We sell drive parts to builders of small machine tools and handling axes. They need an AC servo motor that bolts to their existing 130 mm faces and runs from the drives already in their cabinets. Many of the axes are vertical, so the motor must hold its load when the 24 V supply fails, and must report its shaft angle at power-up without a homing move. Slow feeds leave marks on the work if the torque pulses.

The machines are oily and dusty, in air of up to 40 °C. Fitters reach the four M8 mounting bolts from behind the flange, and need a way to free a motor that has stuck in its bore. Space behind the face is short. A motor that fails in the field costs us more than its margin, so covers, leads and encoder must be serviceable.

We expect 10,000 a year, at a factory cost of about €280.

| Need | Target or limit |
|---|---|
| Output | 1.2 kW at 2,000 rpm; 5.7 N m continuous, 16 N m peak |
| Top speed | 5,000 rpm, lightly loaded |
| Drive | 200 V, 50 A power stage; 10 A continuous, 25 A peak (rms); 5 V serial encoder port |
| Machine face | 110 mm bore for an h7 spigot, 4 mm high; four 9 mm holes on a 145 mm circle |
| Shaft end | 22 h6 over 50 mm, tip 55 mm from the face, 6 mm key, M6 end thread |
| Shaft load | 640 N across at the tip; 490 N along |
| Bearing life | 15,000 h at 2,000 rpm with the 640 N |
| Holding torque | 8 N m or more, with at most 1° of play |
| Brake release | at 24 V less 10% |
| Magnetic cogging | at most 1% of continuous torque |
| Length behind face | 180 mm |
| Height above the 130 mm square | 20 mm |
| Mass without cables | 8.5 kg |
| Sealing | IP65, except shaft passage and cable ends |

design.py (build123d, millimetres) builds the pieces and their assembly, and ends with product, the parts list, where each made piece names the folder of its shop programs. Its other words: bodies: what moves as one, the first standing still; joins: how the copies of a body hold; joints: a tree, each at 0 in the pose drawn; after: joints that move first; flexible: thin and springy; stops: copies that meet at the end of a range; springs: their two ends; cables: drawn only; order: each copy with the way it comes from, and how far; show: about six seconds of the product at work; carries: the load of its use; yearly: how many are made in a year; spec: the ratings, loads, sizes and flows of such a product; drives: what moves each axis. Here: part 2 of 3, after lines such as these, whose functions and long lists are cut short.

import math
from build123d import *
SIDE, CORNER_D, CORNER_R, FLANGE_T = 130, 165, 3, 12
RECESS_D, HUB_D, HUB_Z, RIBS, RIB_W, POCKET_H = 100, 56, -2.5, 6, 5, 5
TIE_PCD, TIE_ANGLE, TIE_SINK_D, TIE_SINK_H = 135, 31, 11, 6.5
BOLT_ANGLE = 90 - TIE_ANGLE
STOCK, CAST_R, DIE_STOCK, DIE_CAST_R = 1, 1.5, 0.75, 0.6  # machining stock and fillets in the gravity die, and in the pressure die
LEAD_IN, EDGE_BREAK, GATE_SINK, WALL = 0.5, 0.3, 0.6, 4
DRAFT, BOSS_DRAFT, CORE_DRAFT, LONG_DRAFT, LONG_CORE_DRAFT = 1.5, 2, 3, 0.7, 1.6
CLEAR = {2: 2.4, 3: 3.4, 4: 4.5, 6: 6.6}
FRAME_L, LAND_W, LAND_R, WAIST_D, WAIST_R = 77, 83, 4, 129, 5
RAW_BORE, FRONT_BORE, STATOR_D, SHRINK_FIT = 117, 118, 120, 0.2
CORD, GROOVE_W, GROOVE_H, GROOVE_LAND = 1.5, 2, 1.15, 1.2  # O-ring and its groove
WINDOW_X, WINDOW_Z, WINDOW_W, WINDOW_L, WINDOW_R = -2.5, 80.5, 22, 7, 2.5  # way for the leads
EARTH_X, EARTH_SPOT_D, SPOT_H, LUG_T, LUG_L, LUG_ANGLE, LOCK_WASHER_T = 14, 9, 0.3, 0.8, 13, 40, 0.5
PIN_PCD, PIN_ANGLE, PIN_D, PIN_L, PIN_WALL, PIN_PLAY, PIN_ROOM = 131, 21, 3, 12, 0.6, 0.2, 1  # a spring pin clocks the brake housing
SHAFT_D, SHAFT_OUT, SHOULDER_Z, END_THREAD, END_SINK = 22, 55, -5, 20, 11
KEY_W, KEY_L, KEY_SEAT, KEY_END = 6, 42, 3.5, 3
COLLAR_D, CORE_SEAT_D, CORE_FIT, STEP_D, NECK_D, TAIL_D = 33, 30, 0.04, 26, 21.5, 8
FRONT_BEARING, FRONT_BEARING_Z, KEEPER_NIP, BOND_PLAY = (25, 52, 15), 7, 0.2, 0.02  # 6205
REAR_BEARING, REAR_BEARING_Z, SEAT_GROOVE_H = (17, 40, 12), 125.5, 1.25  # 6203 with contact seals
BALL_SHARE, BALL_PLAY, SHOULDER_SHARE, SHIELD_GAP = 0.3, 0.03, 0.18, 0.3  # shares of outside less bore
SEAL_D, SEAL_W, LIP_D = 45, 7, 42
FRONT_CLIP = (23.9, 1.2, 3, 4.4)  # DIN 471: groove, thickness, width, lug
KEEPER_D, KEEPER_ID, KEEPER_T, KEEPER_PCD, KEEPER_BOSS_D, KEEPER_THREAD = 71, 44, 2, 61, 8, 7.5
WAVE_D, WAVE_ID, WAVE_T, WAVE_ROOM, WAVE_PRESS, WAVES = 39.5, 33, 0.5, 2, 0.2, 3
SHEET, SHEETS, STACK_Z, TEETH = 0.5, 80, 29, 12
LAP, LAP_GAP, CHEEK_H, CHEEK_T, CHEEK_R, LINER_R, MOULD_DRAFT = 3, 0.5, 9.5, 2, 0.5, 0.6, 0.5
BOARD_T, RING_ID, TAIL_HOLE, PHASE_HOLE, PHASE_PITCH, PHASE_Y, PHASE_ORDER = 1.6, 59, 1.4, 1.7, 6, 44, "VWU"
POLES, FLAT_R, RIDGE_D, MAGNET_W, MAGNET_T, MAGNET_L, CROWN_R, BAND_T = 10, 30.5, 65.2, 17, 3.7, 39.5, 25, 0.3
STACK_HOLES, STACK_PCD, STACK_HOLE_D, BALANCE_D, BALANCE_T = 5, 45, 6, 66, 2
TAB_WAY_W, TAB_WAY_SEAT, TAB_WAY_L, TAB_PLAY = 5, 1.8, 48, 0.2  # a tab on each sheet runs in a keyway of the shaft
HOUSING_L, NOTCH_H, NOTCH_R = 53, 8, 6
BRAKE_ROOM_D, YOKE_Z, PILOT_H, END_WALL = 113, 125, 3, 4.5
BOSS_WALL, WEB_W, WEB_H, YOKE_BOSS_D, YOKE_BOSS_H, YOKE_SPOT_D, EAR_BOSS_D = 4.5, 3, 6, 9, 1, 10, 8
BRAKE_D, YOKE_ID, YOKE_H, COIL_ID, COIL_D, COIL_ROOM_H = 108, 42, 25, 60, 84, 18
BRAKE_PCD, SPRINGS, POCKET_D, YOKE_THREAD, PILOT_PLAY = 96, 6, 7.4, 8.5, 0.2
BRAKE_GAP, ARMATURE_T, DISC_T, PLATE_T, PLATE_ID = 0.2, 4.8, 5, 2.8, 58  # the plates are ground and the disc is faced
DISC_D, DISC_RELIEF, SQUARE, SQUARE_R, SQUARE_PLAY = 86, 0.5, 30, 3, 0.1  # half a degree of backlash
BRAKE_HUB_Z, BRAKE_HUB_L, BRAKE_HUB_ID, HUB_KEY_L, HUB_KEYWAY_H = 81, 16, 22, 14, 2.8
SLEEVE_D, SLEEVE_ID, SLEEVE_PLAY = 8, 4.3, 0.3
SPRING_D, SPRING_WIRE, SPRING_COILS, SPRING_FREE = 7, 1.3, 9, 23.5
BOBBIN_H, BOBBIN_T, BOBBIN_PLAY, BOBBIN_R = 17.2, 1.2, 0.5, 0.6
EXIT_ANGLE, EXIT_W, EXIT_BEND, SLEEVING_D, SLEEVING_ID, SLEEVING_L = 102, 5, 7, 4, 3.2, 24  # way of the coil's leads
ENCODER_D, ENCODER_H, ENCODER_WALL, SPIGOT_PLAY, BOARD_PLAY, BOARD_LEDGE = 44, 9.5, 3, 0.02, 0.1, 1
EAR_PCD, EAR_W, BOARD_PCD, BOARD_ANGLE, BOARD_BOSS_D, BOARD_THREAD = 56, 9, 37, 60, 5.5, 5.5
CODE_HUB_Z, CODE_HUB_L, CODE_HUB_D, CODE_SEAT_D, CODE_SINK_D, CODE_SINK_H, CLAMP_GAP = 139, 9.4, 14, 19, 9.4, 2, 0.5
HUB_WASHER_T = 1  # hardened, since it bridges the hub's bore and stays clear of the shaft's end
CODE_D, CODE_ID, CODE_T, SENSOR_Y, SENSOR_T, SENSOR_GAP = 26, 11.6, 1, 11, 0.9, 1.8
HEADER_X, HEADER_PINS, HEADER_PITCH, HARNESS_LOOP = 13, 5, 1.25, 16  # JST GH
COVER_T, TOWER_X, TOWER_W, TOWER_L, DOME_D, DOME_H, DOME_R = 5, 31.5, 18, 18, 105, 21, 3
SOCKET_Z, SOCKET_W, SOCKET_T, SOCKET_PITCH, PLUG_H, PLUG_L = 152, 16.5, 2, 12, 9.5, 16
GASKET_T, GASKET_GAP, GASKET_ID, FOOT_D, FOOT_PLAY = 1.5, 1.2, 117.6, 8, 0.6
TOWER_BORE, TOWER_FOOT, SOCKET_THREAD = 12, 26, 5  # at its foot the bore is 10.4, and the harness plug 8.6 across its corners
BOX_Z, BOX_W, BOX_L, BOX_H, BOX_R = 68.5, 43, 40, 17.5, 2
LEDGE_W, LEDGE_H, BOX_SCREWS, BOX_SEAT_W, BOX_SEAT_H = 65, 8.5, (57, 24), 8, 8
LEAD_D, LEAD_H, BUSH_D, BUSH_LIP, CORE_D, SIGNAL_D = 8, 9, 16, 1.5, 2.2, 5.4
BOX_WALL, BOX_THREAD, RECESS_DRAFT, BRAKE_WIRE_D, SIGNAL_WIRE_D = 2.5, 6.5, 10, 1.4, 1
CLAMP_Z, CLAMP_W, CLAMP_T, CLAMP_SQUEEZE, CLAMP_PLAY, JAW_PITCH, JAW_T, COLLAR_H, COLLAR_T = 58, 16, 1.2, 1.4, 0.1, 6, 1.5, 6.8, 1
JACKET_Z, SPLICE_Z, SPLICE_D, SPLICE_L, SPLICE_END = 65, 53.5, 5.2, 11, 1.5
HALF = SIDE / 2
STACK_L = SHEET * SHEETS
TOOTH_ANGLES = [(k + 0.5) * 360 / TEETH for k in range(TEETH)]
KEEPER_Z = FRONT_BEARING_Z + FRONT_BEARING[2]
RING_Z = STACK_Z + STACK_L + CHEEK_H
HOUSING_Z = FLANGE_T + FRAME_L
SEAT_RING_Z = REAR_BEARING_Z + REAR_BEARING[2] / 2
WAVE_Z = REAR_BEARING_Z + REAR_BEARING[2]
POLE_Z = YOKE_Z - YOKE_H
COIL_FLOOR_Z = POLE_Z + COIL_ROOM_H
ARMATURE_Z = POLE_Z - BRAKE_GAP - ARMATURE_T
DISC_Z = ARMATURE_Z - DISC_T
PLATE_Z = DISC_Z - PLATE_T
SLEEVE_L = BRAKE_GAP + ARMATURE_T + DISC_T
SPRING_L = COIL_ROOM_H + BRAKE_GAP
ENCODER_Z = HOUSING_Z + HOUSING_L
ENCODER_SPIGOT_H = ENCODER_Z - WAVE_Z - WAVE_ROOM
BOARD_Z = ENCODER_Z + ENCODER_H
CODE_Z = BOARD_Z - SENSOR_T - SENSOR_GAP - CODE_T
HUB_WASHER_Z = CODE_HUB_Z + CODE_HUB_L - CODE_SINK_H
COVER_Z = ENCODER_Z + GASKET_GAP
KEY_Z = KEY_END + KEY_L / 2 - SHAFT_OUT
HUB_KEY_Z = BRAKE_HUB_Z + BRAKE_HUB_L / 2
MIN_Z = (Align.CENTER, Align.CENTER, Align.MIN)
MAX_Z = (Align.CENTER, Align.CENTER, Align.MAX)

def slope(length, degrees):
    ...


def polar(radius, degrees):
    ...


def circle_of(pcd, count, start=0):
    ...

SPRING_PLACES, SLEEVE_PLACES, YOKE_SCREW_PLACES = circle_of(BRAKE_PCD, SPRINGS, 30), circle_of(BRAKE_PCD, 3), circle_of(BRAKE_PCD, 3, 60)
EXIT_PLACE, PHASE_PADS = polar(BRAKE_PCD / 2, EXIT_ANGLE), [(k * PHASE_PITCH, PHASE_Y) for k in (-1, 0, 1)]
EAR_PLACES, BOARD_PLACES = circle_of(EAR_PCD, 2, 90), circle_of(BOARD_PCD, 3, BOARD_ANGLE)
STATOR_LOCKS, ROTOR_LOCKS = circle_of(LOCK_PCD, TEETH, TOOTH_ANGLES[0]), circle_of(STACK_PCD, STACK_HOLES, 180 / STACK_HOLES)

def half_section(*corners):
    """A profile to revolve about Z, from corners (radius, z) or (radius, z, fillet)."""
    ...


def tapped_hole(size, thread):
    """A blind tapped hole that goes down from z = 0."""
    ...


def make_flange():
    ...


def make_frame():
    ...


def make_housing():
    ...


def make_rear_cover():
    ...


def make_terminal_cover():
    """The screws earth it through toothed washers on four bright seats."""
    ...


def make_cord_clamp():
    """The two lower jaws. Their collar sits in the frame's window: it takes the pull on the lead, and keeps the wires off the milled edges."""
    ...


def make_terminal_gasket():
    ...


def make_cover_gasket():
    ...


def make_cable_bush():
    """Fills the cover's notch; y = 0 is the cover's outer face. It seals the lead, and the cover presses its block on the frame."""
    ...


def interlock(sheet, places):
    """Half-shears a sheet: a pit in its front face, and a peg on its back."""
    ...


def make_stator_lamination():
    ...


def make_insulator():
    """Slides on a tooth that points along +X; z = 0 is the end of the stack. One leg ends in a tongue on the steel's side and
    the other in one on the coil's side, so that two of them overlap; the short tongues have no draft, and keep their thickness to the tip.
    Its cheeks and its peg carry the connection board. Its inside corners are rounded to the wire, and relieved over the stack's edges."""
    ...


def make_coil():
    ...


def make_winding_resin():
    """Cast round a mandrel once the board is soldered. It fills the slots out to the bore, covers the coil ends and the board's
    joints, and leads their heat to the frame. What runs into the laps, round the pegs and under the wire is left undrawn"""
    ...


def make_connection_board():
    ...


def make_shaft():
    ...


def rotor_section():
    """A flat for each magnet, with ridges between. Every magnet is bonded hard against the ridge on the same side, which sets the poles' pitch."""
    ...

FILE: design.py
def rotor_bore():
    with BuildSketch() as bore:
        Circle(CORE_SEAT_D / 2)
        with Locations((0, CORE_SEAT_D / 2 - TAB_WAY_SEAT + TAB_PLAY)):
            Rectangle(TAB_WAY_W - TAB_PLAY, TAB_WAY_SEAT, align=(Align.CENTER, Align.MIN), mode=Mode.SUBTRACT)
    return bore.sketch


def make_rotor_lamination():
    with BuildPart() as lamination:
        with BuildSketch():
            add(rotor_section())
            add(rotor_bore(), mode=Mode.SUBTRACT)
            with Locations(circle_of(STACK_PCD, STACK_HOLES)):
                Circle(STACK_HOLE_D / 2, mode=Mode.SUBTRACT)
        extrude(amount=SHEET)
    return interlock(lamination.part, ROTOR_LOCKS)


def make_magnet():
    with BuildPart() as magnet:
        with BuildSketch():
            with Locations((MAGNET_T - CROWN_R, 0)):
                Circle(CROWN_R)
            Rectangle(2 * MAGNET_T, MAGNET_W, align=(Align.MIN, Align.CENTER), mode=Mode.INTERSECT)
        extrude(amount=MAGNET_L)
    return magnet.part


def make_magnet_band():
    """Wound tight over the crowns, and straight between them."""
    with BuildPart() as band:
        with BuildSketch() as section:
            for grow, mode in ((BAND_T, Mode.ADD), (0, Mode.SUBTRACT)):
                crowns = RegularPolygon(FLAT_R + MAGNET_T - CROWN_R, POLES, mode=Mode.PRIVATE)
                add(offset(crowns, CROWN_R + grow, mode=Mode.PRIVATE), mode=mode)
        extrude(amount=MAGNET_L)
    return band.part


def ring(outside, inside, height):
    with BuildPart() as part:
        with BuildSketch():
            Circle(outside / 2)
            Circle(inside / 2, mode=Mode.SUBTRACT)
        extrude(amount=height)
    return part.part


def make_balance_ring():
    """Two of them shut the stack in; their holes take the press's pins and the last sheet's pegs. Each rotor is balanced by drilling them as it needs."""
    with BuildPart() as balance:
        add(ring(BALANCE_D, CORE_SEAT_D, BALANCE_T))
        with Locations(circle_of(STACK_PCD, 2 * STACK_HOLES)):
            Hole(STACK_HOLE_D / 2)
    return balance.part


def make_bearing_keeper():
    with BuildPart() as keeper:
        add(ring(KEEPER_D, KEEPER_ID, KEEPER_T))
        with Locations(circle_of(KEEPER_PCD, 3, 90)):
            Hole(CLEAR[3] / 2)
    return keeper.part


# ---------------------------------------------------------------- brake

def exit_slot(inside=COIL_D / 2 - BOBBIN_PLAY):
    """The way of the coil's leads from its groove into the outer pole."""
    with BuildSketch() as slot:
        with PolarLocations(BRAKE_PCD / 2, 1, EXIT_ANGLE):
            Circle(EXIT_W / 2)
            Rectangle(BRAKE_PCD / 2 - inside, EXIT_W, align=(Align.MAX, Align.CENTER))
    return slot.sketch


def yoke_hollows():
    """Coil groove, way for the leads and spring pockets, all of one depth."""
    with BuildSketch() as hollows:
        Circle(COIL_D / 2)
        Circle(COIL_ID / 2, mode=Mode.SUBTRACT)
        add(exit_slot())
        with Locations(SPRING_PLACES):
            Circle(POCKET_D / 2)
    return hollows.sketch


def make_brake_yoke():
    """z = 0 is the face of its poles."""
    with BuildPart() as yoke:
        add(ring(BRAKE_D, YOKE_ID, YOKE_H))
        extrude(yoke_hollows(), amount=COIL_ROOM_H, dir=(0, 0, 1), mode=Mode.SUBTRACT)
        with Locations([Pos(place) * Rot(180, 0, 0) for place in SLEEVE_PLACES] + [Pos(x, y, YOKE_H) for x, y in YOKE_SCREW_PLACES]):
            add(tapped_hole(4, YOKE_THREAD), mode=Mode.SUBTRACT)
    return yoke.part


def make_brake_bobbin():
    bore, barrel, rim, thin = COIL_ID / 2 + 0.1, COIL_ID / 2 + 0.1 + BOBBIN_T, COIL_D / 2 - BOBBIN_PLAY, BOBBIN_T - 0.2
    bend = BOBBIN_R + BOBBIN_T
    with BuildPart() as bobbin:
        revolve(half_section((bore + slope(BOBBIN_H, 1), 0, bend), (rim, 0), (rim, thin), (barrel, BOBBIN_T, BOBBIN_R),
                             (barrel, BOBBIN_H - BOBBIN_T, BOBBIN_R), (rim, BOBBIN_H - thin), (rim, BOBBIN_H), (bore, BOBBIN_H, bend)), Axis.Z)
        with BuildSketch():  # a drafted flat sinks the gate's vestige below the rim, clear of the yoke
            with Locations((0, rim - GATE_SINK)):
                Polygon((0, 0), (rim, -slope(rim, DRAFT)), (0, rim), (-rim, -slope(rim, DRAFT)), align=None)
        extrude(amount=BOBBIN_H, mode=Mode.SUBTRACT)
        with BuildSketch():  # slot for the leads
            with Locations((rim, 0)):
                SlotOverall(2 * (rim - barrel - BOBBIN_T), SLEEVING_D)
        extrude(amount=2 * BOBBIN_T, mode=Mode.SUBTRACT)
    return bobbin.part


def make_brake_coil():
    with BuildPart() as coil:
        add(ring(COIL_D - 2 * BOBBIN_T, COIL_ID + 0.2 + 2 * BOBBIN_T, BOBBIN_H - 2 * BOBBIN_T))
        fillet(coil.edges().filter_by(GeomType.CIRCLE).group_by(SortBy.RADIUS)[0], BOBBIN_R)
    return coil.part


def make_brake_potting():
    """Holds the winding and the sleeving of its leads in the yoke; z = 0 is the face of the poles. What runs into the bobbin's
    rounded corners and the flat at its gate is left undrawn"""
    rim, wound, face, floor = COIL_D / 2 - BOBBIN_PLAY, COIL_D / 2 - BOBBIN_T, 0.3, COIL_ROOM_H
    lid = floor - BOBBIN_H
    with BuildPart() as potting:
        revolve(half_section((rim, floor), (COIL_D / 2, floor), (COIL_D / 2, face), (COIL_ID / 2, face), (COIL_ID / 2, lid), (rim, lid),
                             (rim, lid + BOBBIN_T), (wound, lid + BOBBIN_T), (wound, floor - BOBBIN_T), (rim, floor - BOBBIN_T)), Axis.Z)
        extrude(Pos(0, 0, face) * exit_slot(), amount=floor - face, dir=(0, 0, 1))
        extrude(Pos(0, 0, floor) * exit_slot(wound - BOBBIN_T), amount=EXIT_BEND, dir=(0, 0, -1), mode=Mode.SUBTRACT)
        with Locations(EXIT_PLACE):
            Hole(SLEEVING_D / 2)
    return potting.part


def make_armature():
    with BuildPart() as armature:
        with BuildSketch():
            Circle(BRAKE_D / 2)
            Circle(YOKE_ID / 2, mode=Mode.SUBTRACT)
            with PolarLocations(BRAKE_PCD / 2 + SLEEVE_D / 2, 3):
                SlotCenterToCenter(SLEEVE_D, SLEEVE_D + SLEEVE_PLAY, mode=Mode.SUBTRACT)
            with PolarLocations(BRAKE_PCD / 2 + SLEEVE_D / 2, 1, EXIT_ANGLE):
                SlotCenterToCenter(SLEEVE_D, EXIT_W + 1, mode=Mode.SUBTRACT)
        extrude(amount=ARMATURE_T)
    return armature.part


def make_brake_plate():
    with BuildPart() as plate:
        add(ring(BRAKE_D, PLATE_ID, PLATE_T))
        with Locations(*SLEEVE_PLACES, EXIT_PLACE):
            Hole(CLEAR[4] / 2)
    return plate.part


def make_brake_disc(stock=0):
    web, half, front, rear = PLATE_ID / 2, DISC_T / 2, -stock, DISC_T + stock
    lining, hole = web + 2 * (DISC_RELIEF + stock), SQUARE + SQUARE_PLAY - stock
    with BuildPart() as disc:
        revolve(half_section((0, DISC_RELIEF), (web, DISC_RELIEF), (lining, front), (DISC_D / 2 - 0.1, front), (DISC_D / 2, half),
                             (DISC_D / 2 - 0.1, rear), (lining, rear), (web, DISC_T - DISC_RELIEF), (0, DISC_T - DISC_RELIEF)), Axis.Z)
        with BuildSketch():
            RectangleRounded(hole, hole, SQUARE_R - stock / 2)
        extrude(amount=DISC_T, mode=Mode.SUBTRACT)
        chamfer(disc.edges().filter_by(Plane.XY).filter_by(lambda edge: Vector(edge.position_at(0).X, edge.position_at(0).Y).length < SQUARE * 0.75),
                LEAD_IN + stock / 2)
    return disc.part


def brake_hub_bore(d):
    """A bore with a 6 mm keyway to DIN 6885, which points at a corner of the square."""
    with BuildSketch() as bore:
        Circle(d / 2)
        Rectangle(KEY_W + 0.05, BRAKE_HUB_ID / 2 + HUB_KEYWAY_H, align=(Align.CENTER, Align.MIN))
    return bore.sketch


def make_brake_hub():
    with BuildPart() as hub:
        with BuildSketch():
            RectangleRounded(SQUARE, SQUARE, SQUARE_R, rotation=45)
            add(brake_hub_bore(BRAKE_HUB_ID), mode=Mode.SUBTRACT)
        extrude(amount=BRAKE_HUB_L)
        Cone(BRAKE_HUB_ID / 2 + LEAD_IN, BRAKE_HUB_ID / 2 - LEAD_IN, 2 * LEAD_IN, align=MIN_Z, mode=Mode.SUBTRACT)
    return hub.part


def make_brake_sleeve():
    with BuildPart() as sleeve:
        add(ring(SLEEVE_D, SLEEVE_ID, SLEEVE_L))
        chamfer(sleeve.edges().filter_by(GeomType.CIRCLE).group_by(SortBy.RADIUS)[-1], 0.3)
    return sleeve.part


def make_brake_spring():
    return ring(SPRING_D, SPRING_D - 2 * SPRING_WIRE, SPRING_L)


# ---------------------------------------------------------------- encoder

def encoder_casting():
    """z = 0 is its foot. The spigot below it closes the bearing's bore and backs the wave washer."""
    spigot, nose, top = REAR_BEARING[1] / 2 + DIE_STOCK / 2, -ENCODER_SPIGOT_H - DIE_STOCK, ENCODER_H + BOARD_T
    room, hole, floor = ENCODER_D / 2 - BOARD_LEDGE, CODE_HUB_D / 2 + 1, ENCODER_WALL - ENCODER_SPIGOT_H
    outside = room + ENCODER_WALL
    with BuildPart() as casting:
        revolve(half_section((hole, nose), (spigot, nose), (spigot + 0.2, -DIE_STOCK), (outside + slope(top, DRAFT), -DIE_STOCK), (outside, top),
                             (room, top), (room - slope(top, CORE_DRAFT), floor, DIE_CAST_R), (hole + 0.3, floor)), Axis.Z)
        with BuildSketch(Plane.XY.offset(-DIE_STOCK)):
            with PolarLocations(EAR_PCD / 2 - EAR_W / 8, 2, 90):
                RectangleRounded(1.25 * EAR_W, EAR_W, 2)
        extrude(amount=ENCODER_WALL + DIE_STOCK, taper=CORE_DRAFT)
        with Locations([(x, y, -DIE_STOCK) for x, y in EAR_PLACES]):
            Cone(CLEAR[3] / 2, CLEAR[3] / 2 + slope(ENCODER_WALL, 5), ENCODER_WALL + DIE_STOCK, align=MIN_Z, mode=Mode.SUBTRACT)
        with BuildSketch(Plane.XY.offset(floor)):
            with PolarLocations(BOARD_PCD / 2, 3, BOARD_ANGLE):
                SlotCenterPoint((BOARD_LEDGE, 0), (0, 0), BOARD_BOSS_D + 2 * slope(ENCODER_H, BOSS_DRAFT))
        extrude(amount=ENCODER_H + DIE_STOCK - floor, taper=BOSS_DRAFT)
    return casting.part


def make_encoder_body():
    spigot, nose, out = (REAR_BEARING[1] - SPIGOT_PLAY) / 2, -ENCODER_SPIGOT_H, EAR_PCD
    recess, top = (ENCODER_D + BOARD_PLAY) / 2, ENCODER_H + BOARD_T
    with BuildPart() as body:
        add(encoder_casting())
        revolve(half_section((0, nose), (spigot - LEAD_IN, nose), (spigot, nose + LEAD_IN), (spigot, 0), (out, 0), (out, nose - 1), (0, nose - 1)),
                Axis.Z, mode=Mode.SUBTRACT)
        revolve(half_section((0, ENCODER_H), (recess, ENCODER_H), (recess, top - 0.3), (recess + 0.3, top), (0, top)), Axis.Z, mode=Mode.SUBTRACT)
        with Locations([(x, y, ENCODER_H) for x, y in BOARD_PLACES]):
            add(tapped_hole(2, BOARD_THREAD), mode=Mode.SUBTRACT)
    return body.part


def code_hub_outline():
    """(radius, z) from the pilot for the glass disc down to the end that sits on the shaft's shoulder."""
    seat, pilot = CODE_Z - CODE_HUB_Z, CODE_ID / 2 - 0.025
    return [(pilot - 0.2, CODE_HUB_L), (pilot, CODE_HUB_L - 0.2), (pilot, seat), (CODE_SEAT_D / 2, seat), (CODE_SEAT_D / 2, seat - 2),
            (CODE_HUB_D / 2, seat - 2), (CODE_HUB_D / 2, 0.3), (CODE_HUB_D / 2 - 0.3, 0)]


def make_encoder_hub():
    with BuildPart() as hub:
        revolve(half_section((TAIL_D / 2, CODE_HUB_L), *code_hub_outline(), (TAIL_D / 2 + LEAD_IN, 0), (TAIL_D / 2, LEAD_IN)), Axis.Z)
        with Locations((0, 0, CODE_HUB_L)):  # sinks the screw's head 2.4 below the board
            Cylinder(CODE_SINK_D / 2, CODE_SINK_H, align=MAX_Z, mode=Mode.SUBTRACT)
    return hub.part


def make_encoder_board():
    with BuildPart() as board:
        Cylinder(ENCODER_D / 2, BOARD_T, align=MIN_Z)
        with Locations(BOARD_PLACES):
            Hole(CLEAR[2] / 2)
    return board.part


# ---------------------------------------------------------------- bought parts

def make_cap_screw(size, length):
    """ISO 4762"""
    head, socket = {3: (5.5, 2.5), 4: (7, 3), 6: (10, 5)}[size]
    with BuildPart() as screw:
        Cylinder(head / 2, size, align=MIN_Z)
        chamfer(screw.edges().sort_by(Axis.Z)[-1], size / 10)
        Cylinder(size / 2, length, align=MAX_Z)
        chamfer(screw.edges().sort_by(Axis.Z)[0], size / 10)
        with BuildSketch(Plane.XY.offset(size)):
            RegularPolygon(socket / 2, 6, major_radius=False)
        extrude(amount=-0.55 * size, mode=Mode.SUBTRACT)
    return screw.part


def make_round_head_screw(size, length, head, height, cross=True):
    """Pan head with a cross recess (ISO 7045), or button head with a socket (ISO 7380)."""
    with BuildPart() as screw:
        revolve(half_section((0, -length), (0.4 * size, -length), (size / 2, 0.1 * size - length), (size / 2, 0), (head / 2, 0),
                             (head / 2, height, 0.6 * height), (0, height)), Axis.Z)
        with BuildSketch(Plane.XY.offset(height)):
            if cross:
                with PolarLocations(0, 2, 0, 180):
                    Rectangle(size, size / 4)
            else:
                RegularPolygon(size / 3, 6, major_radius=False)
        extrude(amount=-0.6 * height, mode=Mode.SUBTRACT)
    return screw.part


def make_bearing_ring(bearing, inner):
    """The inner ring with its raceway, or the outer ring with its shields and the row of balls as one body"""
    bore, outside, width = bearing
    pitch = (bore + outside) / 2
    shoulder, ball = pitch - SHOULDER_SHARE * (outside - bore), BALL_SHARE * (outside - bore)
    with BuildPart() as part:
        add(ring(shoulder, bore, width) if inner else ring(outside, shoulder + 2 * SHIELD_GAP, width))
        chamfer(part.edges().filter_by(GeomType.CIRCLE).group_by(SortBy.RADIUS)[0 if inner else -1], 0.6)
        with Locations((0, 0, width / 2)):
            Torus(pitch / 2, ball / 2 + (BALL_PLAY if inner else 0), mode=Mode.SUBTRACT if inner else Mode.ADD)
    return part.part


def make_oil_seal():
    shaft, case = FRONT_BEARING[0] / 2, SEAL_D / 2 + 0.1
    with BuildPart() as seal:
        revolve(half_section((case, 0), (case, SEAL_W - 1), (case - 0.4, SEAL_W), (case - 2, SEAL_W), (case - 2, 2.4), (shaft + 3, 2.4), (shaft + 3, 6),
                             (shaft + 0.7, 6), (shaft - 0.2, 5), (shaft + 0.9, 3), (shaft, 1.4), (shaft + 1.5, 0.8), (shaft + 3, 0.8),
                             (shaft + 3.5, 0), (shaft + 6, 0), (shaft + 6.3, 0.5), (shaft + 7.7, 0.5), (shaft + 8, 0)), Axis.Z)
    return seal.part


def make_o_ring(bore):
    with BuildPart() as o_ring:
        Torus((bore + CORD) / 2, CORD / 2)
    return o_ring.part


def make_circlip(clip):
    groove, thickness, width, lug = clip
    with BuildPart() as circlip:
        with BuildSketch():
            with Locations((0, -width / 4)):
                Circle(groove / 2 + 0.75 * width)
            with Locations((0, groove / 2 + lug / 2 - 0.8)):
                RectangleRounded(2 * lug + 1, lug + 0.6, 1.2)
            Circle(groove / 2, mode=Mode.SUBTRACT)
            Rectangle(1.5, groove, align=(Align.CENTER, Align.MIN), mode=Mode.SUBTRACT)
            with Locations([(side * (lug / 2 + 0.5), groove / 2 + lug / 2 - 0.4) for side in (-1, 1)]):
                Circle(0.85, mode=Mode.SUBTRACT)
        extrude(amount=thickness)
    return circlip.part


def make_wave_washer():
    """Drawn a little higher than its room; free it is 3.5 high, and gives 100 N in its room."""
    swing = (WAVE_ROOM + WAVE_PRESS - WAVE_T) / 2
    rims = [Spline([(*polar(d / 2, a), swing * (1 + math.cos(math.radians(WAVES * a))) - WAVE_PRESS / 2) for a in range(0, 360, 15)], periodic=True)
            for d in (WAVE_ID, WAVE_D)]
    with BuildPart() as washer:
        add(Solid.extrude(Face.make_surface_from_curves(*[rim.edge() for rim in rims]), (0, 0, WAVE_T)))
    return washer.part


def make_key(width, length):
    """DIN 6885 A, square, lying along Z on y = 0."""
    with BuildPart() as key:
        with BuildSketch(Plane.XZ):
            SlotOverall(length, width, rotation=90)
        extrude(amount=-width)
        chamfer(key.edges().filter_by(Plane.XZ), 0.3)
    return key.part


def make_spring_pin():  # ISO 8752
    with BuildPart() as pin:
        add(ring(PIN_D, PIN_D - 2 * PIN_WALL, PIN_L))
        chamfer(pin.edges().filter_by(GeomType.CIRCLE).group_by(SortBy.RADIUS)[-1], 0.3)
        Box(0.4, PIN_D, PIN_L, align=(Align.CENTER, Align.MIN, Align.MIN), mode=Mode.SUBTRACT)
    return pin.part


def make_earth_lug():
    with BuildPart() as lug:
        with BuildSketch():
            Circle(4)
            Rectangle(3.6, LUG_L - 4, align=(Align.CENTER, Align.MAX))
            Circle(2.15, mode=Mode.SUBTRACT)
        extrude(amount=LUG_T)
        with BuildSketch(Plane.XZ.offset(LUG_L)):
            with Locations((0, 2)):
                Circle(2)
                Circle(CORE_D / 2, mode=Mode.SUBTRACT)
        extrude(amount=-6)
    return lug.part


def make_encoder_socket():
    with BuildPart() as socket:
        with BuildSketch():
            RectangleRounded(SOCKET_W, SOCKET_W, 2)
            with GridLocations(SOCKET_PITCH, SOCKET_PITCH, 2, 2):
                Circle(1.1, mode=Mode.SUBTRACT)
        extrude(amount=SOCKET_T)
        Cylinder(TOWER_BORE / 2 - 0.5, 7, align=MAX_Z)
        Cylinder(4.5, SOCKET_T + 4, align=MIN_Z)
        with Locations((0, 4.5, 0)):
            Box(1.6, 1.2, SOCKET_T + 4, align=MIN_Z)  # key
    return socket.part


def make_encoder_plug():
    """Angled: it goes down on the socket, and its gland nut points to -Y."""
    with BuildPart() as plug:
        with Locations((0, 0, SOCKET_T)):
            Cylinder(6, 5, align=MIN_Z)
        with BuildSketch(Plane.XZ.offset(-4)) as elbow:
            with Locations((0, PLUG_H + 0.5)):
                Rectangle(11, 11)
            chamfer(elbow.vertices(), 1.5)
        extrude(amount=10)
        chamfer(plug.edges().filter_by(Axis.X).group_by(Axis.Y)[-1].sort_by(Axis.Z)[-1], 1.2)
        with BuildSketch(Plane.XZ.offset(6.5)):
            with Locations((0, PLUG_H)):
                Circle(6.8)
                with PolarLocations(7.6, 6):
                    Circle(1.4, mode=Mode.SUBTRACT)
        extrude(amount=PLUG_L - 8)
        with BuildSketch(Plane.XZ.offset(5)):
            with Locations((0, PLUG_H)):
                Circle(4.8)
        extrude(amount=PLUG_L - 5)
        with BuildSketch(Plane.XZ.offset(PLUG_L)):
            with Locations((0, PLUG_H)):
                Circle(SIGNAL_D / 2)
        extrude(amount=-3, mode=Mode.SUBTRACT)
        Cylinder(4.5, SOCKET_T + 4, align=MIN_Z, mode=Mode.SUBTRACT)
        with Locations((0, 4.5, 0)):
            Box(1.7, 1.3, SOCKET_T + 4, align=MIN_Z, mode=Mode.SUBTRACT)
    return plug.part


def make_header():  # JST SM05B-GHS-TB, mouth toward +X
    with BuildPart() as header:
        with Locations((HEADER_X - 1.6, 0, 0)):
            Box(4.05, 9.5, 4.25, align=(Align.MIN, Align.CENTER, Align.MIN))
        with Locations((HEADER_X - 0.8, 0, 0.5)):
            Box(4, 6.8, 3.2, align=(Align.MIN, Align.CENTER, Align.MIN), mode=Mode.SUBTRACT)
    return header.part


def make_harness_plug():  # JST GHR-05V-S
    with BuildPart() as plug:
        with Locations((HEADER_X - 0.8, 0, 0.5)):
            Box(3.25, 6.8, 3.2, align=(Align.MIN, Align.CENTER, Align.MIN))
        with Locations((HEADER_X + 2.45, 0, 0.2)):
            Box(2.45, 7.5, 4.15, align=(Align.MIN, Align.CENTER, Align.MIN))
    return plug.part


def make_lead_splice():  # closed at one end; both wires enter at the other
    with BuildPart() as splice:
        Cylinder(SPLICE_D / 2, SPLICE_L, align=MIN_Z)
        fillet(splice.edges().sort_by(Axis.Z)[0], SPLICE_END)
        with BuildSketch(Plane.XY.offset(SPLICE_L)):
            Circle(CORE_D)
        extrude(amount=SPLICE_END - SPLICE_L, mode=Mode.SUBTRACT)
    return splice.part


def make_optical_sensor():  # QFN 5 x 5 with its light source
    with BuildPart() as sensor:
        Box(5, 5, SENSOR_T, align=MAX_Z)
    return sensor.part


def make_lead_plug(width, height, length):
    with BuildPart() as plug:
        Box(width, length / 2, height, align=(Align.CENTER, Align.MIN, Align.CENTER))
        fillet(plug.edges(), 1.5)
        Box(width - 2, length, height - 2, align=(Align.CENTER, Align.MIN, Align.CENTER))
        with Locations((0, length / 4, height / 2 - 1)):
            Box(3, length / 2, 2.5, align=(Align.CENTER, Align.MIN, Align.MIN))
    return plug.part


# ---------------------------------------------------------------- assembly

MOTOR = Plane((0, 0, HALF), x_dir=(-1, 0, 0), z_dir=(0, 1, 0)).location
FORWARD = Rot(180, 0, 0)
BOX = Pos(0, BOX_Z, SIDE)
SOCKET = Pos(-TOWER_X, SOCKET_Z, SIDE)
LUG = Pos(-EARTH_X, WINDOW_Z, SIDE - SPOT_H + LOCK_WASHER_T) * Rot(0, 0, LUG_ANGLE)
AMPLIFIER_PLUG = Pos(-85, 98, 5) * Rot(0, 0, -140)
BRAKE_PLUG = Pos(-61, 57, 4) * Rot(0, 0, -165)
SPLICES = {"U": (-15, 69), "W": (-15, 76), "V": (15, 76.6), "brake +": (10.8, 72.4), "brake -": (15, 68.2)}  # on both sides of the cord clamp
BOX_SCREW_PLACES = [BOX * place for place in GridLocations(*BOX_SCREWS, 2, 2)]


def at(z, x=0, y=0, turn=0):
    """A place in the motor's own frame."""
    return MOTOR * Rot(0, 0, turn) * Pos(x, y, z)


def each(z, places):
    return [at(z, x, y) for x, y in places]


if __name__ == "__main__":
    stator_sheet, rotor_sheet, insulator, coil, magnet = make_stator_lamination(), make_rotor_lamination(), make_insulator(), make_coil(), make_magnet()
    balance_ring, spring, sleeve = make_balance_ring(), make_brake_spring(), make_brake_sleeve()
    o_ring_z, magnet_z = GROOVE_LAND + GROOVE_W / 2, STACK_Z + (STACK_L - MAGNET_L) / 2
    assembly = Compound(children=[
        at(FLANGE_T) * make_frame(),  # Frame-1
        at(0) * make_flange(),  # Flange-1
        at(HOUSING_Z) * make_housing(),  # Brake housing-1
        at(COVER_Z) * make_rear_cover(),  # Rear cover-1
        at(COVER_Z - (GASKET_GAP + GASKET_T) / 2) * make_cover_gasket(),  # Cover gasket-1
        at(FLANGE_T + o_ring_z) * make_o_ring(FRONT_BORE - 2 * CORD),  # Flange O-ring-1
        at(HOUSING_Z - o_ring_z) * make_o_ring(STATOR_D - 2 * CORD),  # Housing O-ring-1
        at(HOUSING_Z - PIN_L / 2, *polar(PIN_PCD / 2, PIN_ANGLE)) * make_spring_pin(),  # Housing pin-1
        *[place * FORWARD * make_cap_screw(6, 16) for place in each(TIE_SINK_H, circle_of(TIE_PCD, 4, TIE_ANGLE))],  # Flange screw
        *[place * make_cap_screw(6, 55) for place in each(HOUSING_Z + HOUSING_L - NOTCH_H, circle_of(TIE_PCD, 4, BOLT_ANGLE))],  # Housing bolt
        *[place * make_cap_screw(4, 12) for place in each(COVER_Z + COVER_T - SPOT_H, circle_of(TIE_PCD, 4, TIE_ANGLE))],  # Cover screw

        *[at(STACK_Z + k * SHEET) * stator_sheet for k in range(SHEETS)],  # Stator lamination
        *[at(STACK_Z, turn=angle) * FORWARD * insulator for angle in TOOTH_ANGLES],  # Insulator
        *[at(STACK_Z + STACK_L, turn=angle) * insulator for angle in TOOTH_ANGLES],  # Insulator
        *[at(STACK_Z + STACK_L / 2, turn=angle) * coil for angle in TOOTH_ANGLES],  # Coil
        at(STACK_Z + STACK_L / 2) * make_winding_resin(),  # Winding resin-1
        at(RING_Z) * make_connection_board(),  # Connection board-1

        at(0) * make_shaft(),  # Shaft-1
        at(KEY_Z, y=SHAFT_D / 2 - KEY_SEAT) * make_key(KEY_W, KEY_L),  # Shaft key-1
        *[at(STACK_Z + k * SHEET) * rotor_sheet for k in range(SHEETS)],  # Rotor lamination
        *[at(z) * balance_ring for z in (STACK_Z - BALANCE_T, STACK_Z + STACK_L)],  # Balance ring
        *[at(magnet_z, x=FLAT_R, turn=k * 360 / POLES) * magnet for k in range(POLES)],  # Magnet
        at(magnet_z) * make_magnet_band(),  # Magnet band-1

        at(FRONT_BEARING_Z) * make_bearing_ring(FRONT_BEARING, inner=True),  # Front bearing inner-1
        at(FRONT_BEARING_Z) * make_bearing_ring(FRONT_BEARING, inner=False),  # Front bearing outer-1
        at(REAR_BEARING_Z) * make_bearing_ring(REAR_BEARING, inner=True),  # Rear bearing inner-1
        at(REAR_BEARING_Z) * make_bearing_ring(REAR_BEARING, inner=False),  # Rear bearing outer-1
        at(KEEPER_Z) * make_bearing_keeper(),  # Bearing keeper-1
        *[place * make_round_head_screw(3, 8, 5.7, 1.65, cross=False) for place in each(KEEPER_Z + KEEPER_T, circle_of(KEEPER_PCD, 3, 90))],  # Keeper screw
        at(FRONT_BEARING_Z - FRONT_CLIP[1]) * make_circlip(FRONT_CLIP),  # Bearing circlip-1
        at(HUB_Z) * make_oil_seal(),  # Oil seal-1
        at(SEAT_RING_Z) * make_o_ring(REAR_BEARING[1] + 2 * (SEAT_GROOVE_H - CORD)),  # Bearing O-ring-1
        at(WAVE_Z) * make_wave_washer(),  # Wave washer-1

        at(POLE_Z) * make_brake_yoke(),  # Brake yoke-1
        at(COIL_FLOOR_Z, turn=EXIT_ANGLE) * FORWARD * make_brake_bobbin(),  # Brake bobbin-1
        at(COIL_FLOOR_Z - BOBBIN_H + BOBBIN_T) * make_brake_coil(),  # Brake coil-1
        at(POLE_Z) * make_brake_potting(),  # Brake potting-1
        at(PLATE_Z, *EXIT_PLACE) * ring(SLEEVING_D, SLEEVING_ID, SLEEVING_L),  # Lead sleeving-1

        *[place * make_cap_screw(4, 12) for place in each(YOKE_Z + END_WALL + YOKE_BOSS_H, YOKE_SCREW_PLACES)],  # Yoke screw
        *[place * spring for place in each(COIL_FLOOR_Z - SPRING_L, SPRING_PLACES)],  # Brake spring
        *[place * sleeve for place in each(DISC_Z, SLEEVE_PLACES)],  # Brake sleeve
        at(ARMATURE_Z) * make_armature(),  # Armature-1
        at(HUB_KEY_Z, y=BRAKE_HUB_ID / 2 - KEY_SEAT) * make_key(KEY_W, HUB_KEY_L),  # Hub key-1
        at(BRAKE_HUB_Z) * make_brake_hub(),  # Brake hub-1
        at(DISC_Z, turn=45) * make_brake_disc(),  # Brake disc-1
        at(PLATE_Z) * make_brake_plate(),  # Brake plate-1
        *[place * FORWARD * make_cap_screw(4, 20) for place in each(PLATE_Z, SLEEVE_PLACES)],  # Brake screw

        at(ENCODER_Z) * make_encoder_body(),  # Encoder body-1
        *[place * make_cap_screw(3, 10) for place in each(ENCODER_Z + ENCODER_WALL, EAR_PLACES)],  # Encoder screw
        at(CODE_HUB_Z) * make_encoder_hub(),  # Encoder hub-1
        at(CODE_Z) * ring(CODE_D, CODE_ID, CODE_T),  # Code disc-1
        at(HUB_WASHER_Z) * ring(9, 3.2, HUB_WASHER_T),  # Hub washer-1
        at(HUB_WASHER_Z + HUB_WASHER_T) * make_round_head_screw(3, 8, 5.7, 1.65, cross=False),  # Hub screw-1
        at(BOARD_Z) * make_encoder_board(),  # Encoder board-1
        at(BOARD_Z, y=SENSOR_Y) * make_optical_sensor(),  # Optical sensor-1
        at(BOARD_Z + BOARD_T) * make_header(),  # Encoder header-1
        at(BOARD_Z + BOARD_T) * make_harness_plug(),  # Harness plug-1
        *[place * make_round_head_screw(2, 6, 4, 1.6) for place in each(BOARD_Z + BOARD_T, BOARD_PLACES)],  # Board screw
        SOCKET * make_encoder_socket(),  # Encoder socket-1
        *[SOCKET * place * Pos(0, 0, SOCKET_T) * make_round_head_screw(2, 6, 4, 1.6) for place in GridLocations(SOCKET_PITCH, SOCKET_PITCH, 2, 2)],  # Socket screw
        SOCKET * make_encoder_plug(),  # Encoder plug-1
        AMPLIFIER_PLUG * make_lead_plug(14, 10, 24),  # Amplifier plug-1

        BOX * make_terminal_cover(),  # Terminal cover-1
        BOX * make_terminal_gasket(),  # Terminal gasket-1
        BOX * Pos(0, -BOX_L / 2) * make_cable_bush(),  # Cable bush-1
        Pos(0, CLAMP_Z, SIDE) * make_cord_clamp(),  # Cord clamp-1
        *[place * Pos(0, 0, BOX_SEAT_H) * ring(6, 3.2, LOCK_WASHER_T) for place in BOX_SCREW_PLACES],  # Terminal washer
        *[place * Pos(0, 0, BOX_SEAT_H + LOCK_WASHER_T) * make_cap_screw(3, 14) for place in BOX_SCREW_PLACES],  # Terminal screw
        LUG * make_earth_lug(),  # Earth lug-1
        *[LUG * Pos(0, 0, z) * ring(8, 4.3, LOCK_WASHER_T) for z in (-LOCK_WASHER_T, LUG_T)],  # Earth washer
        LUG * Pos(0, 0, LUG_T + LOCK_WASHER_T) * make_round_head_screw(4, 8, 8, 3.1),  # Earth screw-1
        *[at(SPLICE_Z, x, y) * make_lead_splice() for x, y in SPLICES.values()],  # Lead splice
        BRAKE_PLUG * make_lead_plug(10, 8, 20),  # Brake plug-1
    ])


# ---------------------------------------------------------------- cables

def inside(*stations):
    """A cable's way from stations (x, y, z, direction) in the motor's own frame."""
    return [["stator", [-x, z, y + HALF], [-dx, dz, dy]] for x, y, z, (dx, dy, dz) in stations]


def draped(points, start=None, end=None):
    """A cable's way through loose points; it runs smoothly from each to the next."""
    points = [Vector(point) for point in points]
    legs = [(b - a).normalized() for a, b in zip(points, points[1:])]
    ways = [Vector(start) if start else legs[0], *[a + b for a, b in zip(legs, legs[1:])], Vector(end) if end else legs[-1]]
    return [["stator", list(point), list(way.normalized())] for point, way in zip(points, ways)]


def laid(points, start, end):
    """The same in the motor's own frame."""
    return inside(*[(*point, way) for _, point, way in draped(points, start, end)])


POWER_COILS = [
    (-2, 24, 142), (-7, 8, 141), (-13, -7, 132), (-18, -17, 122), (-25, -25, 106), (-35, -28, 92), (-48, -23, 78), (-62, -12, 68), (-75, 4, 65),
    (-84, 21, 68), (-87, 38, 76), (-83, 52, 90), (-75, 61, 109), (-64, 64, 129), (-50, 58, 145), (-34, 47, 155), (-22, 31, 156), (-16, 13, 151),
    (-17, -3, 142), (-25, -16, 127), (-35, -21, 112), (-49, -19, 97), (-65, -8, 85), (-79, 8, 79), (-88, 26, 80), (-93, 44, 87), (-88, 61, 100),
    (-78, 70, 113), (-63, 72, 127), (-47, 64, 138), (-33, 48, 146), (-24, 29, 147), (-21, 11, 142), (-22, -4, 130), (-28, -14, 111), (-39, -18, 95),
    (-56, -15, 81), (-72, -5, 73), (-88, 10, 73), (-98, 27, 81), (-98, 42, 94), (-91, 52, 107), (-78, 56, 120), (-61, 54, 129), (-43, 47, 135),
    (-23, 36, 135), (-6, 21, 134), (-1, 2, 135), (-8, -16, 133), (-22, -27, 128), (-39, -28, 122), (-56, -22, 116), (-70, -12, 109), (-82, -1, 104)]
SIGNAL_COILS = [
    (-34, 114, 138), (-46, 104, 131), (-62, 100, 117), (-76, 105, 96), (-89, 118, 72), (-104, 133, 55), (-118, 135, 41), (-125, 124, 28),
    (-122, 103, 21), (-109, 85, 23), (-93, 78, 28), (-77, 85, 38), (-74, 107, 45), (-76, 125, 48), (-84, 143, 46), (-95, 157, 39), (-107, 160, 27),
    (-114, 150, 12), (-113, 127, 4), (-104, 105, 7), (-86, 95, 16), (-71, 97, 28), (-68, 106, 49), (-74, 119, 63), (-88, 129, 67), (-104, 129, 65),
    (-115, 120, 58), (-118, 101, 50), (-108, 86, 42), (-92, 83, 38), (-79, 92, 37), (-74, 109, 39), (-76, 133, 42), (-87, 151, 37), (-98, 155, 23),
    (-101, 145, 9), (-100, 128, 3), (-95, 112, 4)]
# Under the terminal cover each core and each of the motor's leads lies in a loop, so that a pair can be lifted out and crimped, and again
# after a repair. The earth core has the most slack, and would be the last to pull tight
CORE_LOOPS = {"U": [(-1.2, 71.8, JACKET_Z), (-2, 71.5, 77), (-9, 70, 80.5), (-15.5, 68.5, 76.5)],
              "V": [(2, 74.5, JACKET_Z), (1.5, 76, 78.5), (9, 78, 82.5), (16.5, 78, 77.5)],
              "W": [(-2, 74.5, JACKET_Z), (-2, 77.5, 79), (-9, 78.5, 83), (-16, 78, 79)],
              "brake +": [(0, 74.7, JACKET_Z), (-2.5, 76.5, 74.5), (0, 71.5, 79.5), (6, 69.5, 78.5)],
              "brake -": [(0, 73.3, JACKET_Z), (0.5, 73, 71), (4, 71, 73.5), (11, 69.5, 71.5)]}
LEAD_LOOPS = {"U": [(3.5, 72, 80.5), (-4.5, 75.5, 78), (-12.5, 70.5, 70.5)],
              "V": [(-3, 74.5, 82), (2, 78.5, 79), (11, 77, 71.5)],
              "W": [(-2, 71.5, 80.5), (-10, 76, 77.5), (-13.5, 76.5, 73)],
              "brake +": [(-9.5, 72, 82), (4, 79, 81), (8, 73, 71)],
              "brake -": [(-1, 77.5, 84), (9.5, 76, 83.5), (12, 68, 71.5)]}
EARTH_LOOP = [(1.5, 72, JACKET_Z), (5, 74.5, 77), (3, 74.5, 81.5), (-2, 73.5, 84), (-14.5, 69, 82), (-17.5, 66.5, 73), (-11, 67, 65.5), (-2.5, 68.5, 65.5)]
REARWARD, AHEAD, DOWN, UP, RIGHT = (0, 0, 1), (0, 0, -1), (0, -1, 0), (0, 1, 0), (1, 0, 0)
PHASE_RISE_Z, BRAKE_RISE_Z, COLLAR_Y = RING_Z + BOARD_T + CORE_D / 2, 82, HALF + 1


def into_splice(name, points, start, side):
    """A loop that ends in its splice, on the outer side (1) or the inner (-1)."""
    x, y = SPLICES[name]
    x += side * math.copysign(CORE_D / 2, x)
    return laid([*points, (x, y, SPLICE_Z + SPLICE_L)], start, AHEAD) + inside((x, y, SPLICE_Z + SPLICE_END, AHEAD))


def core(name):
    return into_splice(name, CORE_LOOPS[name], REARWARD, 1)


def phase_lead(name):
    """From its pad on the connection board up through the cord clamp's collar."""
    x, y = PHASE_PADS[PHASE_ORDER.index(name)]
    return inside((x, y, PHASE_RISE_Z, UP)) + into_splice(name, [(x, COLLAR_Y, PHASE_RISE_Z), *LEAD_LOOPS[name]], UP, -1)


def brake_lead(name, side):
    """From the coil through the outer pole and its sleeving to the front of the brake, and up through the collar."""
    x, y = EXIT_PLACE[0] + side * BRAKE_WIRE_D / 2, EXIT_PLACE[1]
    turn_z, bend, outward = PLATE_Z + SLEEVING_L, PLATE_Z - BRAKE_RISE_Z, (*polar(1, EXIT_ANGLE), 0)
    dx, dy = polar(BRAKE_PCD / 2 - COIL_D / 2 + BOBBIN_T, EXIT_ANGLE)
    return (inside((x - dx, y - dy, turn_z + bend, outward), (x, y, turn_z, AHEAD), (x, y, PLATE_Z, AHEAD), (x, y + bend, BRAKE_RISE_Z, UP))
            + into_splice(name, [(x, COLLAR_Y, BRAKE_RISE_Z), *LEAD_LOOPS[name]], UP, -1))


def signal_wire(k):
    """From the plug on the encoder board up the tower to the socket, with a loop that lets the cover lift far enough to unplug it."""
    side, bend = (k - (HEADER_PINS - 1) / 2) * HEADER_PITCH, 7.5
    mouth, z = HEADER_X + 4.9, BOARD_Z + BOARD_T + 2.1
    x = mouth + 1.5 + bend
    return inside((mouth, side, z, RIGHT), (x - bend, side, z, RIGHT), (x + side, -bend, z, DOWN), (x + side, -HARNESS_LOOP, z, DOWN),
                  (x + bend, side - HARNESS_LOOP - bend, z, RIGHT), (x + 2 * bend - side, -HARNESS_LOOP, z, UP), (x + 2 * bend - side, 0, z, UP),
                  (TOWER_X - side, TOWER_FOOT, SOCKET_Z, UP), (TOWER_X - side, HALF - 7, SOCKET_Z, UP))


def free_core(offset, *points, end=None):
    """A core that leaves the jacket at the free end of the power lead."""
    return draped([Vector(POWER_COILS[-1]) + offset, *points], start=Vector(POWER_COILS[-1]) - POWER_COILS[-2], end=end)


def plug_way(place):
    return (place * Pos(0, 1)).position - place.position


lug_mouth = (MOTOR.inverse() * LUG * Pos(0, -LUG_L, 2)).position
lug_way = Vector(REARWARD).rotate(Axis.Y, LUG_ANGLE)

# Supply and what it feeds; the amplifier (50 A class) stands in the cabinet and holds the fuses and the stop circuit:
#   U, V, W   amplifier's inverter, 200 V, 8.2 A rated and 23.4 A peak: red, white and black cores of 1.25 mm2, to the connection board and the coils
#   earth     green-yellow core of 1.25 mm2, to a lug and a screw of its own on a bare spot face of the frame; flange and housing lie on bare
#             joint faces, and the screws of both covers bear on milled seats
#   24 V      cabinet supply through the brake relay, 0.87 A: the yellow pair in the power lead, insulated for 600 V, to the brake coil;
#             without power the brake holds
#   5 V       amplifier's encoder port, 0.15 A: encoder cable, plug, socket and harness (5 V, 0 V, data +, data -, shield) to the encoder board
cables = [
    {"d": LEAD_D, "finish": "#38383a rubber",
     "through": draped([(0, JACKET_Z, SIDE + LEAD_H), (0, BOX_Z - BOX_L / 2 - BUSH_LIP, SIDE + LEAD_H), *POWER_COILS])},
    *[{"d": CORE_D, "finish": f"{colour} plastic", "through": way(name)}
      for name, colour in zip("UVW", ("red", "white", "black")) for way in (core, phase_lead)],
    {"d": CORE_D, "finish": "green plastic", "through": laid([*EARTH_LOOP, lug_mouth], REARWARD, lug_way)},
    *[{"d": BRAKE_WIRE_D, "finish": "yellow plastic", "through": way}
      for name, side in (("brake +", -1), ("brake -", 1)) for way in (core(name), brake_lead(name, side))],
    {"d": CORE_D, "finish": "red plastic", "through": free_core((-1, 0, 2), (-88, 11, 101), (-89, 26, 94), (-86, 40, 86))},
    {"d": CORE_D, "finish": "white plastic", "through": free_core((1.5, 1, 1.5), (-84, 13, 101), (-83, 28, 97), (-79, 42, 92))},
    {"d": CORE_D, "finish": "black plastic", "through": free_core((1, 1, -1.5), (-85, 14, 97), (-85, 28, 91), (-82, 42, 84))},
    {"d": CORE_D, "finish": "green plastic", "through": free_core((-1.5, -1.5, -1), (-91, 9, 97), (-92, 23, 88), (-90, 36, 80))},
    {"d": SIGNAL_D, "finish": "#38383a rubber",
     "through": draped([(-TOWER_X, SOCKET_Z - PLUG_L, SIDE + PLUG_H), *SIGNAL_COILS, AMPLIFIER_PLUG.position], start=(0, -1, 0), end=plug_way(AMPLIFIER_PLUG))},
    *[{"d": SIGNAL_WIRE_D, "finish": f"{colour} plastic", "through": signal_wire(k)} for k, colour in enumerate(("red", "black", "brown", "blue", "green"))],
    *[{"d": BRAKE_WIRE_D, "finish": "yellow plastic",
       "through": free_core((side * 0.7, 0, -2.5), (-86 + side, 10, 92), (-78 + side, 27, 66), (-71 + side, 52, 32), (-66 + side, 68, 13),
                            BRAKE_PLUG.position + (side * 2, 0, 0), end=plug_way(BRAKE_PLUG))} for side in (-1, 1)],
]


# ---------------------------------------------------------------- product

def copies(piece, count, first=1):
    return [f"{piece}-{k}" for k in range(first, first + count)]


def made(folder, material, finish, **more):
    return {"folder": folder, "material": material, "finish": finish, **more}


def put(names, way, travel):
    return {"put": names if isinstance(names, list) else [names], "from": list(way), "travel": travel}


def in_place(name, how):
    return {"put": [name], "in_place": how}


def stacked(core_name, sheets):
    return {"group": core_name, "steps": [{"put": sheets[:1]}, *[put(sheet, REAR, 2) for sheet in sheets[1:]]]}


FRONT, REAR, TOP = (0, -1, 0), (0, 1, 0), (0, 0, 1)
BLACK, DARK_STEEL = "#232326 paint", "blackened steel"
stator_sheets, rotor_sheets = copies("Stator lamination", SHEETS), copies("Rotor lamination", SHEETS)
magnets, coils, insulators = copies("Magnet", POLES), copies("Coil", TEETH), copies("Insulator", 2 * TEETH)
on_axis = lambda z: [0, z, HALF]

product = {
    "name": "AC servo motor, 130 mm flange, 1.2 kW, with holding brake and absolute encoder",
    "yearly": 10000,
    "pieces": {
        "Frame": made("frame", "aluminium 6063-T6", BLACK),
        "Flange": made("flange", "aluminium A356", "aluminium", inside="#38383e paint"),
        "Brake housing": made("brake_housing", "aluminium A356", BLACK),
        "Rear cover": made("rear_cover", "aluminium A380", BLACK),
        "Terminal cover": made("terminal_cover", "aluminium A380", BLACK),
        "Cover gasket": made("cover_gasket", "rubber NBR", "black rubber"),
        "Terminal gasket": made("terminal_gasket", "rubber NBR", "black rubber"),
        "Cable bush": made("cable_bush", "rubber NBR", "black rubber"),
        "Cord clamp": made("cord_clamp", "PBT-GF30 V0", "black plastic"),
        "Stator lamination": made("stator_lamination", "electrical steel M400-50A", "steel"),
        "Insulator": made("insulator", "PPS-GF40", "#c9bb98 plastic"),  # for class F, 155 C
        "Connection board": made("connection_board", "FR4", "green plastic"),
        "Shaft": made("shaft", "steel C45", "steel"),
        "Rotor lamination": made("rotor_lamination", "electrical steel M400-50A", "steel"),
        "Balance ring": made("balance_ring", "stainless steel 304", "stainless steel"),
        "Bearing keeper": made("bearing_keeper", "steel DC01", "zinc steel"),
        "Brake yoke": made("brake_yoke", "sintered steel", DARK_STEEL),
        "Brake bobbin": made("brake_bobbin", "PBT-GF30 V0", "white plastic"),
        "Brake spring": made("brake_spring", "spring steel", "steel"),
        "Brake sleeve": made("brake_sleeve", "stainless steel 303", "stainless steel"),
        "Armature": made("armature", "mild steel S235", "steel"),
        "Brake hub": made("brake_hub", "sintered steel", "steel"),
        "Brake disc": made("brake_disc", "bakelite", "brown plastic"),  # a phenolic friction compound with fibres and fillers
        "Brake plate": made("brake_plate", "mild steel S235", "steel"),
        "Encoder body": made("encoder_body", "aluminium A380", "aluminium"),
        "Encoder hub": made("encoder_hub", "aluminium 6061-T6", "aluminium"),
        "Encoder board": made("encoder_board", "FR4", "green plastic"),

        "Coil": {"bought": "enamelled copper wire 1.1 mm class F, 36 turns wound on the tooth", "material": "copper", "finish": "copper", "grams": 37},
        "Winding resin": {"bought": "filled epoxy casting resin class F", "material": "epoxy", "finish": "#b98a3c plastic", "grams": 215},
        "Magnet": {"bought": "NdFeB N42SH loaf magnet 17 x 3.7 x 39.5, width ground to 0.05, crown R25, nickel plated", "material": "NdFeB", "finish": "nickel", "grams": 16},
        "Magnet band": {"bought": "glass-fibre banding tape 0.3 mm", "material": "glass fibre", "finish": "#d9d3a4 plastic", "grams": 5},
        "Brake coil": {"bought": "enamelled copper wire 0.375 mm class F, 780 turns, 24 V 21 W", "material": "copper", "finish": "copper", "grams": 175},
        "Brake potting": {"bought": "epoxy potting resin class F", "material": "epoxy", "finish": "black plastic", "grams": 10},
        "Lead sleeving": {"bought": "varnished glass-fibre sleeving 3.2 x 4, class F", "material": "glass fibre", "finish": "#d9d3a4 plastic", "grams": 0.2},
        "Front bearing inner": {"bought": "BEARING 6205", "grams": 38},
        "Front bearing outer": {"bought": "BEARING 6205", "grams": 90},
        "Rear bearing inner": {"bought": "BEARING 6203", "grams": 20},
        "Rear bearing outer": {"bought": "BEARING 6203", "grams": 45},
        "Oil seal": {"bought": "oil seal 25 x 45 x 7 NBR", "material": "rubber NBR", "finish": "#38383e rubber", "grams": 12},
        "Flange O-ring": {"bought": "ORING 115x1.5", "material": "rubber NBR"},
        "Housing O-ring": {"bought": "ORING 117x1.5", "material": "rubber NBR"},
        "Bearing O-ring": {"bought": "ORING 39.5x1.5", "material": "rubber NBR"},
        "Bearing circlip": {"bought": "circlip DIN 471 25 x 1.2", "material": "spring steel", "finish": DARK_STEEL, "flexible": True},
        "Wave washer": {"bought": "wave spring washer 33 x 39.5 x 0.5, three waves, 100 N", "material": "spring steel", "finish": DARK_STEEL, "flexible": True},
        "Housing pin": {"bought": "slotted spring pin ISO 8752 3 x 12", "material": "spring steel", "finish": DARK_STEEL},
        "Shaft key": {"bought": "parallel key DIN 6885 A 6 x 6 x 42", "material": "steel C45", "finish": DARK_STEEL},
        "Hub key": {"bought": "parallel key DIN 6885 A 6 x 6 x 14", "material": "steel C45", "finish": "steel"},
        "Code disc": {"bought": "glass code disc 26 x 11.6 x 1, reflective, absolute", "material": "glass", "finish": "chrome", "grams": 1.3},
        "Optical sensor": {"bought": "reflective absolute encoder chip iC-PZ2656, 5 V, QFN 32", "material": "epoxy", "finish": "black plastic", "grams": 0.1},
        "Encoder header": {"bought": "connector JST SM05B-GHS-TB, 5 pins", "material": "PA6", "finish": "white plastic", "grams": 0.2},
        "Harness plug": {"bought": "latching plug JST GHR-05V-S, 5 pins", "material": "PA6", "finish": "white plastic", "grams": 0.1},
        "Encoder socket": {"bought": "round panel socket, 10 pins, IP67, with its gasket", "material": "PBT-GF30", "finish": "black plastic", "grams": 5},
        "Encoder plug": {"bought": "angled round plug, 10 pins, IP67, push-pull lock", "material": "PBT-GF30", "finish": "#2c2c30 plastic", "grams": 9},
        "Amplifier plug": {"bought": "latching encoder plug for the amplifier, 10 pins", "material": "PA6", "finish": "#dcdad2 plastic", "grams": 8},
        "Brake plug": {"bought": "latching plug, 2 pins, 24 V 5 A", "material": "PA6", "finish": "#dcdad2 plastic", "grams": 2},
        "Earth lug": {"bought": "ring terminal M4 for 1.25 mm2", "material": "copper", "finish": "tin", "grams": 0.8},
        "Earth washer": {"bought": "serrated lock washer DIN 6798 A 4.3", "material": "spring steel", "finish": "zinc steel"},
        "Lead splice": {"bought": "closed-end crimp splice, 2 x 1.25 mm2, nylon insulated, 600 V", "material": "copper", "finish": "white plastic", "grams": 0.5},
        # The screws are set with thread locker, but for those that earth: the earth screw and those of the two covers.
        "Flange screw": {"bought": "ISO4762 M6x16", "finish": DARK_STEEL},
        "Housing bolt": {"bought": "ISO4762 M6x55", "finish": DARK_STEEL},
        "Cover screw": {"bought": "ISO4762 M4x12", "finish": DARK_STEEL},
        "Keeper screw": {"bought": "ISO7380 M3x8"},
        "Yoke screw": {"bought": "ISO4762 M4x12"},
        "Brake screw": {"bought": "ISO4762 M4x20"},
        "Encoder screw": {"bought": "ISO4762 M3x10"},
        "Hub screw": {"bought": "ISO7380 M3x8"},  # clamps only the encoder hub, at 0.6 N m
        "Hub washer": {"bought": "washer DIN 7349 3.2 x 9 x 1, hardened 300 HV", "material": "steel C45", "finish": "zinc steel"},
        "Board screw": {"bought": "ISO7045 M2x6"},
        "Socket screw": {"bought": "ISO7045 M2x6", "finish": DARK_STEEL},
        "Terminal screw": {"bought": "ISO4762 M3x14", "finish": DARK_STEEL},
        "Terminal washer": {"bought": "serrated lock washer DIN 6798 A 3.2", "material": "spring steel", "finish": "zinc steel"},
        "Earth screw": {"bought": "ISO7045 M4x8"},
    },
    "bodies": {
        "stator": ["Frame-1"],
        # the brake disc turns with the hub, but floats along it by the brake's gap
        "rotor": ["Shaft-1", "Shaft key-1", *rotor_sheets, *copies("Balance ring", 2), *magnets, "Magnet band-1", "Front bearing inner-1",
                  "Rear bearing inner-1", "Bearing circlip-1", "Hub key-1", "Brake hub-1", "Brake disc-1", "Encoder hub-1",
                  "Code disc-1", "Hub washer-1", "Hub screw-1"],
        "armature": ["Armature-1"],
    },
    "joins": [
        *[[*pair, "press"] for sheets in (stator_sheets, rotor_sheets) for pair in zip(sheets, sheets[1:])],  # interlocked in the die
        *[[sheet, "Frame-1", "press"] for sheet in stator_sheets],  # shrunk in
        *[[name, "Shaft-1", "press"] for name in rotor_sheets + copies("Balance ring", 2) + ["Brake hub-1", "Front bearing inner-1", "Rear bearing inner-1"]],
        *[[name, "Shaft-1", "press"] for name in ("Shaft key-1", "Hub key-1")],  # a snug N9 seat, drawn size on size
        *[[coils[k % TEETH], insulator, "tie"] for k, insulator in enumerate(insulators)],
        *[[coil, "Connection board-1", "solder"] for coil in coils],
        ["Housing pin-1", "Frame-1", "press"],
        ["Winding resin-1", "Frame-1", "glue"],
        ["Winding resin-1", "Connection board-1", "glue"],
        ["Front bearing outer-1", "Flange-1", "glue"],  # retaining compound
        *[[magnet, rotor_sheets[SHEETS // 2], "glue"] for magnet in magnets],  # bonded along the whole stack
        *[["Magnet band-1", magnet, "glue"] for magnet in magnets],
        ["Oil seal-1", "Flange-1", "press"],
        ["Bearing circlip-1", "Shaft-1", "snap"],
        ["Brake coil-1", "Brake bobbin-1", "tie"],
        ["Brake potting-1", "Brake yoke-1", "glue"],
        ["Brake potting-1", "Brake bobbin-1", "glue"],
        ["Brake potting-1", "Lead sleeving-1", "glue"],
        ["Code disc-1", "Encoder hub-1", "glue"],
        ["Hub screw-1", "Shaft-1", "glue"],  # thread locker, since it turns both ways
        ["Optical sensor-1", "Encoder board-1", "solder"],
        ["Encoder header-1", "Encoder board-1", "solder"],
        ["Harness plug-1", "Encoder header-1", "press"],  # held by its contacts and its latch
        ["Encoder plug-1", "Encoder socket-1", "press"],  # held by its own push-pull lock
    ],
    "joints": [
        {"name": "shaft", "type": "hinge", "on": "stator", "moves": "rotor", "at": on_axis(0), "axis": list(FRONT), "after": {"brake": BRAKE_GAP}},
        # the coil draws the armature in and the springs push it back; it is no axis, so it has no drive
        {"name": "brake", "type": "slide", "on": "stator", "moves": "armature", "at": on_axis(ARMATURE_Z), "axis": list(REAR), "range": [0, BRAKE_GAP]},
    ],
    "stops": [
        {"joint": "brake", "at": 0, "between": ["Armature-1", "Brake disc-1"]},
        {"joint": "brake", "at": BRAKE_GAP, "between": ["Armature-1", "Brake yoke-1"]},
    ],
    "springs": [{"copy": name, "from": ["stator", [-x, COIL_FLOOR_Z, y + HALF]], "to": ["armature", [-x, COIL_FLOOR_Z - SPRING_L, y + HALF]]}
                for name, (x, y) in zip(copies("Brake spring", SPRINGS), SPRING_PLACES)],
    # Warm, it has 25.4 mV/rpm a phase and 0.72 N m/A, and gives 5.7 N m at 8.2 A; 16 N m takes 21.6 A cold and 23.4 A hot
    "drives": [{"joint": "shaft", "by": ["Stator lamination-40", "Magnet band-1"], "rated": 5.7, "peak": 16, "speed": 5000 * 6, "brake": True}],
    "cables": cables,
    "order": [
        {"group": "wound stator", "steps": [
            {"put": ["Frame-1"]},
            stacked("stator core", stator_sheets),
            put("@stator core", REAR, FRAME_L),  # into the heated frame
            put(insulators[:TEETH], FRONT, STACK_L + CHEEK_H),
            put(insulators[TEETH:], REAR, STACK_L + CHEEK_H),
            *[in_place(coil, "wound") for coil in coils],
            put("Connection board-1", REAR, 20),  # the pegs guide it over the coils' ends; its leads go up through the window
            in_place("Winding resin-1", "poured"),
            put("Housing pin-1", REAR, 15)]},
        # The motor is built up on its shaft, whose end stands on the press's anvil: no press force goes through a bearing's balls.
        put("Shaft-1", TOP, 0),
        put("Balance ring-1", REAR, 120),
